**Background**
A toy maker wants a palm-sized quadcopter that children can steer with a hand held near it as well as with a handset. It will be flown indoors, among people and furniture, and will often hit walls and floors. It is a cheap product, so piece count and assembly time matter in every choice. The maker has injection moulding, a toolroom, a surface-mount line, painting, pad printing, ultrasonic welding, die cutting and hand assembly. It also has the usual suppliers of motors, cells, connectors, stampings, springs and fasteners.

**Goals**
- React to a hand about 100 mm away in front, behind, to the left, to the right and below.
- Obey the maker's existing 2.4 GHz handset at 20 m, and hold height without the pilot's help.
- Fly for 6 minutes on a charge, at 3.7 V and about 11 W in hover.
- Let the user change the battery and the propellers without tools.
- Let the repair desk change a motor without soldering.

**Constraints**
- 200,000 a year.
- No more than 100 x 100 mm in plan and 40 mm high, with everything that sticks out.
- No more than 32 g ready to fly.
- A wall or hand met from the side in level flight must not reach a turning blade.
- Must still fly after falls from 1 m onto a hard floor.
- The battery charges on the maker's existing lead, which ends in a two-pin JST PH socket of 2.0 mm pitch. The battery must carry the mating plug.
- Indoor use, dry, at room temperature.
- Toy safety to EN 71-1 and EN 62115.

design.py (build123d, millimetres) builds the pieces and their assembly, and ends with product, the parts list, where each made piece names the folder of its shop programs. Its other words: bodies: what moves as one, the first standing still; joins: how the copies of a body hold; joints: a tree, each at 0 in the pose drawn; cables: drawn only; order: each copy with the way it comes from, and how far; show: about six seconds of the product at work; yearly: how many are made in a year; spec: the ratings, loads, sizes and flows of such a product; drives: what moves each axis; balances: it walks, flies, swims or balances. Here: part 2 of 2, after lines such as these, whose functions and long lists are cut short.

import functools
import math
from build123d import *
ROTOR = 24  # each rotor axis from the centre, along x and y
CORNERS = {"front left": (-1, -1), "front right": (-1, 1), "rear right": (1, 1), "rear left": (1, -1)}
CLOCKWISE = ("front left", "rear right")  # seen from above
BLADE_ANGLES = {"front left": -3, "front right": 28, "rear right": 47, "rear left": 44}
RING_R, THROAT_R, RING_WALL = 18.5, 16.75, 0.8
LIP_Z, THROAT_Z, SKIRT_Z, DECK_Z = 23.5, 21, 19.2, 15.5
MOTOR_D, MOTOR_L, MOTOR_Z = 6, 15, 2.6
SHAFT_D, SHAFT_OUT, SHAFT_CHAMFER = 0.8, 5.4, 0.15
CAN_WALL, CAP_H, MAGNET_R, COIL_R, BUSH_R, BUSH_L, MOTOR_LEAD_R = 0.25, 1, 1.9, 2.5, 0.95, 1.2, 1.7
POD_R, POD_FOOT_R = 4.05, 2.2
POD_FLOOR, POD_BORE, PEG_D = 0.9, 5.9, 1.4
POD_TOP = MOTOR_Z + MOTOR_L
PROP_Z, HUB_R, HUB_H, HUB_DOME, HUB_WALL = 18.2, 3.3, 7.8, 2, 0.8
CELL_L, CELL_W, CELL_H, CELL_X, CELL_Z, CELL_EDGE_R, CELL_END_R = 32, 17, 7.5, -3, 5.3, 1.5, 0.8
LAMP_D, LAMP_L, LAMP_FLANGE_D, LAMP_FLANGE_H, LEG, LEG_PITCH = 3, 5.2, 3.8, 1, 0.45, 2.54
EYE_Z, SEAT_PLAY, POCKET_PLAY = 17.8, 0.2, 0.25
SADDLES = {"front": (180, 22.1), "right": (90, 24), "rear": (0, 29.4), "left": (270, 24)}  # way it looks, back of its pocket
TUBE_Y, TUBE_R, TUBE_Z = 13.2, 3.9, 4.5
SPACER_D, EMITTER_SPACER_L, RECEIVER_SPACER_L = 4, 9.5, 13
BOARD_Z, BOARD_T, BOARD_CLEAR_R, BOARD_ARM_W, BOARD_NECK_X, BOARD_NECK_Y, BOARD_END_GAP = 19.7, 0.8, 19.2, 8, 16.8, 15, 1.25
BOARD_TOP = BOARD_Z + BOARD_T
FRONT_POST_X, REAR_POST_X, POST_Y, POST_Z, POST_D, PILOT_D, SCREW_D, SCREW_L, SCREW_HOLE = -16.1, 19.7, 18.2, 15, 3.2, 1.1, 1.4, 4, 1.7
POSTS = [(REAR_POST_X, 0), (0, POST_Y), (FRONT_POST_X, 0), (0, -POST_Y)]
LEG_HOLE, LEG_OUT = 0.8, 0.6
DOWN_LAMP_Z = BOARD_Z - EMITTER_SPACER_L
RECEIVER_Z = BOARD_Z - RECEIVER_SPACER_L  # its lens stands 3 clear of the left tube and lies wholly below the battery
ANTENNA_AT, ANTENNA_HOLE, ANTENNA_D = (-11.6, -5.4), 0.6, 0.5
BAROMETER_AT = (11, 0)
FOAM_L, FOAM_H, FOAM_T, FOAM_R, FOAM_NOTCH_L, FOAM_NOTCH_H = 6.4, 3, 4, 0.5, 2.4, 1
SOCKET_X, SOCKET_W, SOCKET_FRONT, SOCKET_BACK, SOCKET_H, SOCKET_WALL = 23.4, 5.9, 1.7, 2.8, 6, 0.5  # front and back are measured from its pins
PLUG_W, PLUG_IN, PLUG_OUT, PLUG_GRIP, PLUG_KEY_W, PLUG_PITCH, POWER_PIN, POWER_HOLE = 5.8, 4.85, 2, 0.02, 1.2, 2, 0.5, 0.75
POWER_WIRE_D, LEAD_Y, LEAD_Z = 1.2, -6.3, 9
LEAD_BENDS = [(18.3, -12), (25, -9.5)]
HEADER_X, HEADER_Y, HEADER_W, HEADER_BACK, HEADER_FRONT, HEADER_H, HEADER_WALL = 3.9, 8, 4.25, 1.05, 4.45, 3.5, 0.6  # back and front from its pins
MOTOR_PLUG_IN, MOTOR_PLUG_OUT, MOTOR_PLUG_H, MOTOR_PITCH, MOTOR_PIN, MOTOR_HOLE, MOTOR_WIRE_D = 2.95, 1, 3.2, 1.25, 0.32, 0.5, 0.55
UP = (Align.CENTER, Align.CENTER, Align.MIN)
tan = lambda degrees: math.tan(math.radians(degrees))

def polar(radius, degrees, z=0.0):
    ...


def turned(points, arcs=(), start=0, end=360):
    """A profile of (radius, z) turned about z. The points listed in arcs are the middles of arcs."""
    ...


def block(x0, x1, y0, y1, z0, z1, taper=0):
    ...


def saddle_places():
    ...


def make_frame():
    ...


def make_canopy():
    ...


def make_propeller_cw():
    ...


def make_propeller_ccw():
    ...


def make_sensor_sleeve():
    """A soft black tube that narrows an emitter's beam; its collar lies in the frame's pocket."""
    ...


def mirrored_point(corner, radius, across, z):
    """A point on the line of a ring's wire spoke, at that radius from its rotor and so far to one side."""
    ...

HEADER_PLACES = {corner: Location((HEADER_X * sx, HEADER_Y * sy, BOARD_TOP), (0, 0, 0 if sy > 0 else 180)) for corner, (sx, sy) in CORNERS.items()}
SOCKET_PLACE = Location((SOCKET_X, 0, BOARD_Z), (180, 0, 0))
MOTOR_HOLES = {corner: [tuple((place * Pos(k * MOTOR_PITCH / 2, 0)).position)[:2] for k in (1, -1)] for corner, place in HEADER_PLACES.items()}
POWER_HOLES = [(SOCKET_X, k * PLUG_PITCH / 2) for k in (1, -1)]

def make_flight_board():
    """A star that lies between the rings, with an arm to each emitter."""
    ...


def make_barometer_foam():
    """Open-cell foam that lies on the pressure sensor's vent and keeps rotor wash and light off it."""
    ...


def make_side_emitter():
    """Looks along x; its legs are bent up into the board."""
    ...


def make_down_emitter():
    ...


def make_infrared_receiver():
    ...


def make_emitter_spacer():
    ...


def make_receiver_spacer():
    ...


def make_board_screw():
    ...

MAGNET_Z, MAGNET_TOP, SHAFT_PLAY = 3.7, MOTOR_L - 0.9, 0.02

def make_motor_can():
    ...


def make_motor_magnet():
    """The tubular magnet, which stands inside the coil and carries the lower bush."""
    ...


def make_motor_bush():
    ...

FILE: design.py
def make_motor_end_cap():
    """Closes the can, and holds the two brushes on the commutator."""
    inner = MOTOR_D / 2 - CAN_WALL
    with BuildPart() as cap:
        add(turned([(0, 0), (MOTOR_D / 2 - 0.3, 0), (MOTOR_D / 2, 0.3), (MOTOR_D / 2, CAP_H), (inner, CAP_H), (inner, CAP_H + 1), (inner - 0.6, CAP_H + 1), (inner - 0.6, CAP_H), (0, CAP_H)]))
        with Locations((0, 0, CAP_H + 0.4)):
            with PolarLocations(0.8, 2):
                Box(0.15, 2 * inner - 1, 0.5, align=UP)
    return cap.part


def make_motor_rotor():
    """Shaft, commutator and the ironless cup coil, as one solid."""
    r, cup = SHAFT_D / 2, MAGNET_Z - 0.05
    with BuildPart() as rotor:
        add(turned([(0, CAP_H + 0.05), (0.7, CAP_H + 0.05), (0.7, cup - 1), (COIL_R, cup - 1), (COIL_R, MAGNET_TOP), (MAGNET_R + 0.2, MAGNET_TOP), (MAGNET_R + 0.2, cup - 0.3),
                    (0.8, cup - 0.3), (0.8, cup), (r, cup), (r, MOTOR_L + SHAFT_OUT - SHAFT_CHAMFER), (r - SHAFT_CHAMFER, MOTOR_L + SHAFT_OUT), (0, MOTOR_L + SHAFT_OUT)]))
    return rotor.part


# ---------------------------------------------------------------- bought battery and connectors
def make_battery():
    with BuildPart() as cell:
        Box(CELL_L, CELL_W, CELL_H, align=UP)
        fillet(cell.edges().filter_by(Axis.X), CELL_EDGE_R)
        fillet([edge for end in cell.faces().filter_by(Axis.X) for edge in end.edges()], CELL_END_R)
    return cell.part


def socket_room(oversize=0.0):
    half = SOCKET_W / 2 - SOCKET_WALL + oversize
    return block(SOCKET_WALL - SOCKET_FRONT, SOCKET_BACK - SOCKET_WALL, -half, half, SOCKET_H - PLUG_IN, SOCKET_H)


def socket_key():
    return block(-SOCKET_FRONT, SOCKET_WALL - SOCKET_FRONT, -PLUG_KEY_W / 2, PLUG_KEY_W / 2, SOCKET_H - PLUG_IN + 0.5, SOCKET_H)


def socket_pins():
    half = POWER_PIN / 2
    return [block(-half, half, y - half, y + half, -BOARD_T - 2 * LEG_OUT, SOCKET_H - 1.5) for y in (-PLUG_PITCH / 2, PLUG_PITCH / 2)]


def make_battery_plug():
    """JST PHR-2 on the battery's lead; a rib keys it in the socket."""
    with BuildPart() as plug:
        add(socket_room(PLUG_GRIP))
        chamfer(plug.faces().sort_by(Axis.Z)[0].edges(), 0.3)
        add([block(-SOCKET_FRONT, SOCKET_BACK, -PLUG_W / 2, PLUG_W / 2, SOCKET_H, SOCKET_H + PLUG_OUT), socket_key()])
        add(socket_pins(), mode=Mode.SUBTRACT)
    return plug.part


def make_power_socket():
    """JST B2B-PH-K; it seats on the board at z = 0."""
    with BuildPart() as socket:
        add(block(-SOCKET_FRONT, SOCKET_BACK, -SOCKET_W / 2, SOCKET_W / 2, 0, SOCKET_H))
        add([socket_room(), socket_key()], mode=Mode.SUBTRACT)
        add(socket_pins())
    return socket.part


HEADER_PIN_Z = HEADER_H / 2 - 0.3


def header_room(oversize=0.0):
    half = HEADER_W / 2 - HEADER_WALL + oversize
    return block(-half, half, HEADER_FRONT - MOTOR_PLUG_IN, HEADER_FRONT, HEADER_WALL, HEADER_H - 0.4)


def header_pins():
    """Off the middle of its height, so that the plug goes in one way up."""
    half = MOTOR_PIN / 2
    return [bar for x in (-MOTOR_PITCH / 2, MOTOR_PITCH / 2)
            for bar in (block(x - half, x + half, -half, half, -BOARD_T - LEG_OUT, HEADER_PIN_Z),
                        block(x - half, x + half, -half, HEADER_FRONT - 0.8, HEADER_PIN_Z - half, HEADER_PIN_Z + half))]


def make_motor_socket():
    """Molex 53048-0210; it seats on the board at z = 0."""
    with BuildPart() as socket:
        add(block(-HEADER_W / 2, HEADER_W / 2, -HEADER_BACK, HEADER_FRONT, 0, HEADER_H))
        add(header_room(), mode=Mode.SUBTRACT)
        add(header_pins())
    return socket.part


def make_motor_plug():
    """Molex 51021-0200 on a motor's leads."""
    with BuildPart() as plug:
        add(header_room(PLUG_GRIP))
        chamfer(plug.faces().sort_by(Axis.Y)[0].edges(), 0.3)
        add(block(-HEADER_W / 2, HEADER_W / 2, HEADER_FRONT, HEADER_FRONT + MOTOR_PLUG_OUT, HEADER_H - MOTOR_PLUG_H, HEADER_H))
        add(header_pins(), mode=Mode.SUBTRACT)
    return plug.part


# ---------------------------------------------------------------- wires
def wire(d, finish, corners):
    """A wire on the frame that runs from corner to corner, and bends round each at a little over three diameters."""
    corners = [Vector(c) for c in corners]
    ways = [(b - a).normalized() for a, b in zip(corners, corners[1:])]
    through = [(corners[0], ways[0])]
    for corner, before, after in zip(corners[1:], ways, ways[1:]):
        reach = max(3.4 * d * tan(before.get_angle(after) / 2), d)
        through += [(corner - before * reach, before), (corner + after * reach, after)]
    through.append((corners[-1], ways[-1]))
    return {"d": d, "finish": finish + " plastic", "through": [["frame", [round(v, 3) for v in p], [round(v, 3) for v in way]] for p, way in through]}


def motor_wires(corner):
    """Out of the end cap's underside, through a slot, up the pod, through the clip, along under the spoke, and up past the board's edge in a loop to the plug."""
    (sx, sy), colours = CORNERS[corner], ("red", "blue") if corner in CLOCKWISE else ("white", "black")
    run, half, level = DECK_Z - MOTOR_WIRE_D, MOTOR_WIRE_D / 2 + 0.03, BOARD_TOP + HEADER_PIN_Z
    back, rise = HEADER_Y + HEADER_FRONT + MOTOR_PLUG_OUT, BOARD_NECK_Y + 1.2
    path = [(MOTOR_LEAD_R, MOTOR_Z + CAP_H / 2), (MOTOR_LEAD_R, POD_FLOOR + 0.1), (POD_R + 1.55, POD_FLOOR + 0.1), (POD_R + 0.6, run), (THROAT_R, run)]
    out = []
    for colour, (x, _) in zip(colours, MOTOR_HOLES[corner]):
        outer = 1 if abs(x) > HEADER_X else -1
        up = (sx * (BOARD_ARM_W / 2 + 1 + outer * 0.4), sy * (rise + outer * 0.25))
        corners = [mirrored_point(corner, r, -outer * half, z) for r, z in path]
        out.append(wire(MOTOR_WIRE_D, colour, [*corners, (*up, run), (*up, level), (x, sy * back, level)]))
    return out


def power_wires():
    """The battery's lead loops out to the left and up into its plug. Fast at both ends, it is too short to reach a blade, and it leaves with the battery."""
    back, apart = BOARD_Z - SOCKET_H - PLUG_OUT, POWER_WIRE_D + 0.1
    out = []
    for below, colour, pin in zip((apart, 0), ("red", "black"), POWER_HOLES):
        low = back - 3.5 * POWER_WIRE_D - below
        out.append(wire(POWER_WIRE_D, colour, [(CELL_X + CELL_L / 2, LEAD_Y, LEAD_Z + apart / 2 - below), *((x, y, low + 0.5) for x, y in LEAD_BENDS), (*pin, low), (*pin, back)]))
    return out


def antenna_wire():
    """A quarter wave, 31 mm, that lies under the canopy's back."""
    x, y = ANTENNA_AT
    return wire(ANTENNA_D, "white", [(x, y, BOARD_Z + BOARD_T / 2), (x, y, 25), (0, -3, 29), (14, 0, 28)])


if __name__ == "__main__":
    rotor = lambda name, z, turn=0: Location((ROTOR * CORNERS[name][0], ROTOR * CORNERS[name][1], z), (0, 0, turn))
    saddles = [place * Pos(POCKET_PLAY, 0, EYE_Z) for place in saddle_places()]
    can, magnet, bush, end_cap, armature = make_motor_can(), make_motor_magnet(), make_motor_bush(), make_motor_end_cap(), make_motor_rotor()
    emitter, sleeve, screw = make_side_emitter(), make_sensor_sleeve(), make_board_screw()
    motor_socket, motor_plug = make_motor_socket(), make_motor_plug()
    assembly = Compound(children=[
        Location() * make_frame(),  # Frame-1
        Location() * make_canopy(),  # Canopy-1
        *[rotor(name, MOTOR_Z) * can for name in CORNERS],  # Motor can
        *[rotor(name, MOTOR_Z) * magnet for name in CORNERS],  # Motor magnet
        *[rotor(name, MOTOR_Z + z) * bush for z in (MAGNET_Z, MAGNET_TOP) for name in CORNERS],  # Motor bush
        *[rotor(name, MOTOR_Z) * end_cap for name in CORNERS],  # Motor end cap
        *[rotor(name, MOTOR_Z) * armature for name in CORNERS],  # Motor rotor
        *[rotor(name, PROP_Z, BLADE_ANGLES[name]) * make_propeller_cw() for name in CLOCKWISE],  # Propeller CW
        *[rotor(name, PROP_Z, BLADE_ANGLES[name]) * make_propeller_ccw() for name in CORNERS if name not in CLOCKWISE],  # Propeller CCW
        Location((0, 0, BOARD_Z)) * make_flight_board(),  # Flight board-1
        Location((BAROMETER_AT[0], BAROMETER_AT[1] + FOAM_T / 2, BOARD_TOP), (90, 0, 0)) * make_barometer_foam(),  # Barometer foam-1
        *[place * emitter for place in saddles],  # Side emitter
        Location((0, TUBE_Y, DOWN_LAMP_Z)) * make_down_emitter(),  # Down emitter-1
        Location((0, TUBE_Y, DOWN_LAMP_Z)) * make_emitter_spacer(),  # Emitter spacer-1
        Location((0, -TUBE_Y, RECEIVER_Z)) * make_infrared_receiver(),  # Infrared receiver-1
        Location((0, -TUBE_Y, RECEIVER_Z)) * make_receiver_spacer(),  # Receiver spacer-1
        *[place * Location((LAMP_FLANGE_H, 0, 0), (0, 90, 0)) * sleeve for place in saddles],  # Sensor sleeve
        Location((0, TUBE_Y, DOWN_LAMP_Z - LAMP_FLANGE_H), (180, 0, 0)) * sleeve,  # Sensor sleeve-5
        *[Location((x, y, BOARD_TOP)) * screw for x, y in POSTS],  # Board screw
        Location((CELL_X, 0, CELL_Z)) * make_battery(),  # Battery-1
        SOCKET_PLACE * make_battery_plug(),  # Battery plug-1
        SOCKET_PLACE * make_power_socket(),  # Power socket-1
        *[place * motor_socket for place in HEADER_PLACES.values()],  # Motor socket
        *[place * motor_plug for place in HEADER_PLACES.values()],  # Motor plug
    ])

MOTOR = "coreless DC motor 0615, 6 x 15 mm, 3.7 V 1.2 A, 50000 rpm"  # two are bought clockwise and two anticlockwise
NUMBERS = {name: k for k, name in enumerate(CORNERS, 1)}
PROPELLERS = {"front left": "Propeller CW-1", "front right": "Propeller CCW-1", "rear right": "Propeller CW-2", "rear left": "Propeller CCW-2"}
EMITTERS = [*(f"Side emitter-{k}" for k in range(1, 5)), "Down emitter-1"]
ELEMENTS = [*EMITTERS, "Infrared receiver-1"]
SOCKETS = [f"Motor socket-{k}" for k in NUMBERS.values()]
LOOKS = [[round(v) for v in polar(1, way)] for way, _ in SADDLES.values()] + [[0, 0, -1]]
ABOVE, BELOW = {"from": [0, 0, 1], "travel": 30}, {"from": [0, 0, -1], "travel": 20}
spin = lambda turns: {f"{name} rotor": 360 * turns * (-1 if name in CLOCKWISE else 1) for name in CORNERS}

product = {
    "name": "Mini gesture-controlled toy quadcopter drone",
    "yearly": 200000,
    "pieces": {
        "Frame": {"folder": "frame", "material": "PP", "finish": "#e6e6ec plastic"},
        "Canopy": {"folder": "canopy", "material": "ABS", "finish": "#ececef plastic"},
        "Propeller CW": {"folder": "propeller_cw", "material": "PA6", "finish": "black plastic"},
        "Propeller CCW": {"folder": "propeller_ccw", "material": "PA6", "finish": "black plastic"},
        "Sensor sleeve": {"folder": "sensor_sleeve", "material": "TPE", "finish": "black rubber"},
        "Flight board": {"folder": "flight_board", "material": "FR4", "finish": "green plastic"},
        "Barometer foam": {"folder": "barometer_foam", "material": "foam", "finish": "dark grey foam"},
        "Motor can": {"bought": MOTOR, "material": "steel", "finish": "nickel", "grams": 0.55},
        "Motor magnet": {"bought": MOTOR, "material": "neodymium magnet", "finish": "nickel", "grams": 0.7},
        "Motor bush": {"bought": MOTOR, "material": "sintered bronze", "finish": "bronze", "grams": 0.02},
        "Motor end cap": {"bought": MOTOR, "material": "PA6", "finish": "white plastic", "grams": 0.06},
        "Motor rotor": {"bought": MOTOR, "material": "steel", "finish": "copper", "grams": 0.45},  # a steel shaft with a copper coil
        "Side emitter": {"bought": "infrared LED 3 mm 940 nm, 1.3 V 20 mA 0.03 W, legs bent", "material": "epoxy", "finish": "clear", "grams": 0.07},
        "Down emitter": {"bought": "infrared LED 3 mm 940 nm, 1.3 V 20 mA 0.03 W", "material": "epoxy", "finish": "clear", "grams": 0.09},
        "Infrared receiver": {"bought": "infrared receiver 3 mm 38 kHz, 3 V 1 mA 0.003 W", "material": "epoxy", "finish": "#20202c plastic", "grams": 0.1},
        "Emitter spacer": {"bought": f"nylon LED spacer {SPACER_D} x {EMITTER_SPACER_L}, two holes", "material": "PA6", "finish": "black plastic", "grams": 0.12},
        "Receiver spacer": {"bought": f"nylon LED spacer {SPACER_D} x {RECEIVER_SPACER_L}, three holes", "material": "PA6", "finish": "black plastic", "grams": 0.16},
        "Board screw": {"bought": f"TAPPING {SCREW_D}x{SCREW_L}"},
        "Battery": {"bought": "LiPo battery 751730, 3.7 V 0.3 Ah 25C, with protection board and lead", "material": "aluminium foil", "finish": "aluminium", "grams": 7.5},  # cell and taped protection board as one solid
        "Battery plug": {"bought": "JST PH 2.0 plug PHR-2", "material": "PA6", "finish": "white plastic", "grams": 0.12},
        "Power socket": {"bought": "JST PH 2.0 socket B2B-PH-K", "material": "PA6", "finish": "white plastic", "grams": 0.13},
        "Motor socket": {"bought": "Molex PicoBlade 1.25 socket 53048-0210", "material": "PA6", "finish": "white plastic", "grams": 0.06},
        "Motor plug": {"bought": "Molex PicoBlade 1.25 plug 51021-0200, on the motor's leads", "material": "PA6", "finish": "white plastic", "grams": 0.04},
    },
    "bodies": {"frame": ["Frame-1"], **{f"{name} propeller": [f"Motor rotor-{k}", PROPELLERS[name]] for name, k in NUMBERS.items()}},
    "joins": [
        *[[f"Motor can-{k}", "Frame-1", "press"] for k in NUMBERS.values()],
        *[[PROPELLERS[name], f"Motor rotor-{k}", "press"] for name, k in NUMBERS.items()],
        *[[element, "Flight board-1", "solder"] for element in [*ELEMENTS, *SOCKETS, "Power socket-1"]],
        *[[f"Motor plug-{k}", f"Motor socket-{k}", "press"] for k in NUMBERS.values()],  # held by its contacts and a friction lock
        *[[f"Sensor sleeve-{k}", element, "press"] for k, element in enumerate(EMITTERS, 1)],
        ["Barometer foam-1", "Flight board-1", "glue"],
        ["Canopy-1", "Frame-1", "snap"],
        ["Battery-1", "Frame-1", "snap"],  # the tongue's detent; behind it, the mated plug bars the battery's way out
        ["Battery plug-1", "Power socket-1", "press"],  # held by its contacts and a friction lock, and pulled apart to switch off
    ],
    "joints": [{"name": f"{name} rotor", "type": "hinge", "on": "frame", "moves": f"{name} propeller", "at": [ROTOR * sx, ROTOR * sy, POD_TOP], "axis": [0, 0, 1]}
               for name, (sx, sy) in CORNERS.items()],
    "drives": [{"joint": f"{name} rotor", "by": [f"Motor can-{k}", f"Motor rotor-{k}"], "rated": 0.0004, "peak": 0.0006, "speed": 300000, "brake": False}
               for name, k in NUMBERS.items()],
    "balances": True,
    # Rails: VBAT, 3.7 V from the cell, 3 A at hover and 5 A at most, by the battery's lead and its PH plug (which is the only switch) to the socket J2 on the board.
    #        +3V0, 3.0 V and 200 mA from U5, for the controller U1, the radio U2, the inertial sensor U3, the barometer U4, the lights and the infrared parts.
    # Motors: each hangs between VBAT and its low-side MOSFET (Q1 to Q4) on two wires and a keyed plug to the sockets J3 to J6, with a flyback diode and a capacitor. No brakes, no encoders.
    # Sensors: five emitters on pins of U1 and one receiver, soldered in by their own legs; the antenna wire on J1. The firmware stops the motors; there is no stop button.
    "cables": [*(cable for corner in CORNERS for cable in motor_wires(corner)), *power_wires(), antenna_wire()],
    "order": [
        {"put": ["Frame-1"]},
        # Each motor's plug goes down its pod first and out through the wide slot; the wires are laid in the clip, and the plug is led up beside the sensor tube
        *[{"put": [f"Motor can-{k}", f"Motor magnet-{k}", f"Motor bush-{k}", f"Motor bush-{k + 4}", f"Motor end cap-{k}", f"Motor rotor-{k}"], **ABOVE} for k in NUMBERS.values()],
        # All soldering is done here, outside the frame; a jig holds the four side emitters
        {"group": "electronics", "steps": [
            {"put": ["Flight board-1"]},
            {"put": ["Emitter spacer-1", "Receiver spacer-1"], **BELOW},
            {"put": [*ELEMENTS, "Power socket-1"], **BELOW},
            {"put": SOCKETS, **ABOVE},
            {"put": ["Barometer foam-1"], **ABOVE},
            *[{"put": [f"Sensor sleeve-{k}"], "from": way, "travel": 10} for k, way in enumerate(LOOKS, 1)]]},
        {"put": ["@electronics"], **ABOVE},
        {"put": [f"Board screw-{k}" for k in range(1, len(POSTS) + 1)], **ABOVE},
        *[{"put": [f"Motor plug-{k}"], "path": [[0, CORNERS[name][1] * (MOTOR_PLUG_IN + 0.3), 0], [0, 0, 20]]} for name, k in NUMBERS.items()],
        {"put": ["Canopy-1"], **ABOVE},
        {"put": list(PROPELLERS.values()), **ABOVE},
        {"put": ["Battery-1"], "from": [1, 0, 0], "travel": 60},
        {"put": ["Battery plug-1"], **BELOW},
    ],
    "show": [{"light": True, "seconds": 0.5}, {"move": spin(1), "seconds": 1.5}, {"move": spin(9), "seconds": 3, "steady": True}, {"move": spin(10), "seconds": 1.5}],
    "spec": {"size": [85, 88, 35], "grams": 28, "volts": 3.7, "watts": 11, "run_hours": 0.1, "use": "toy"},
}
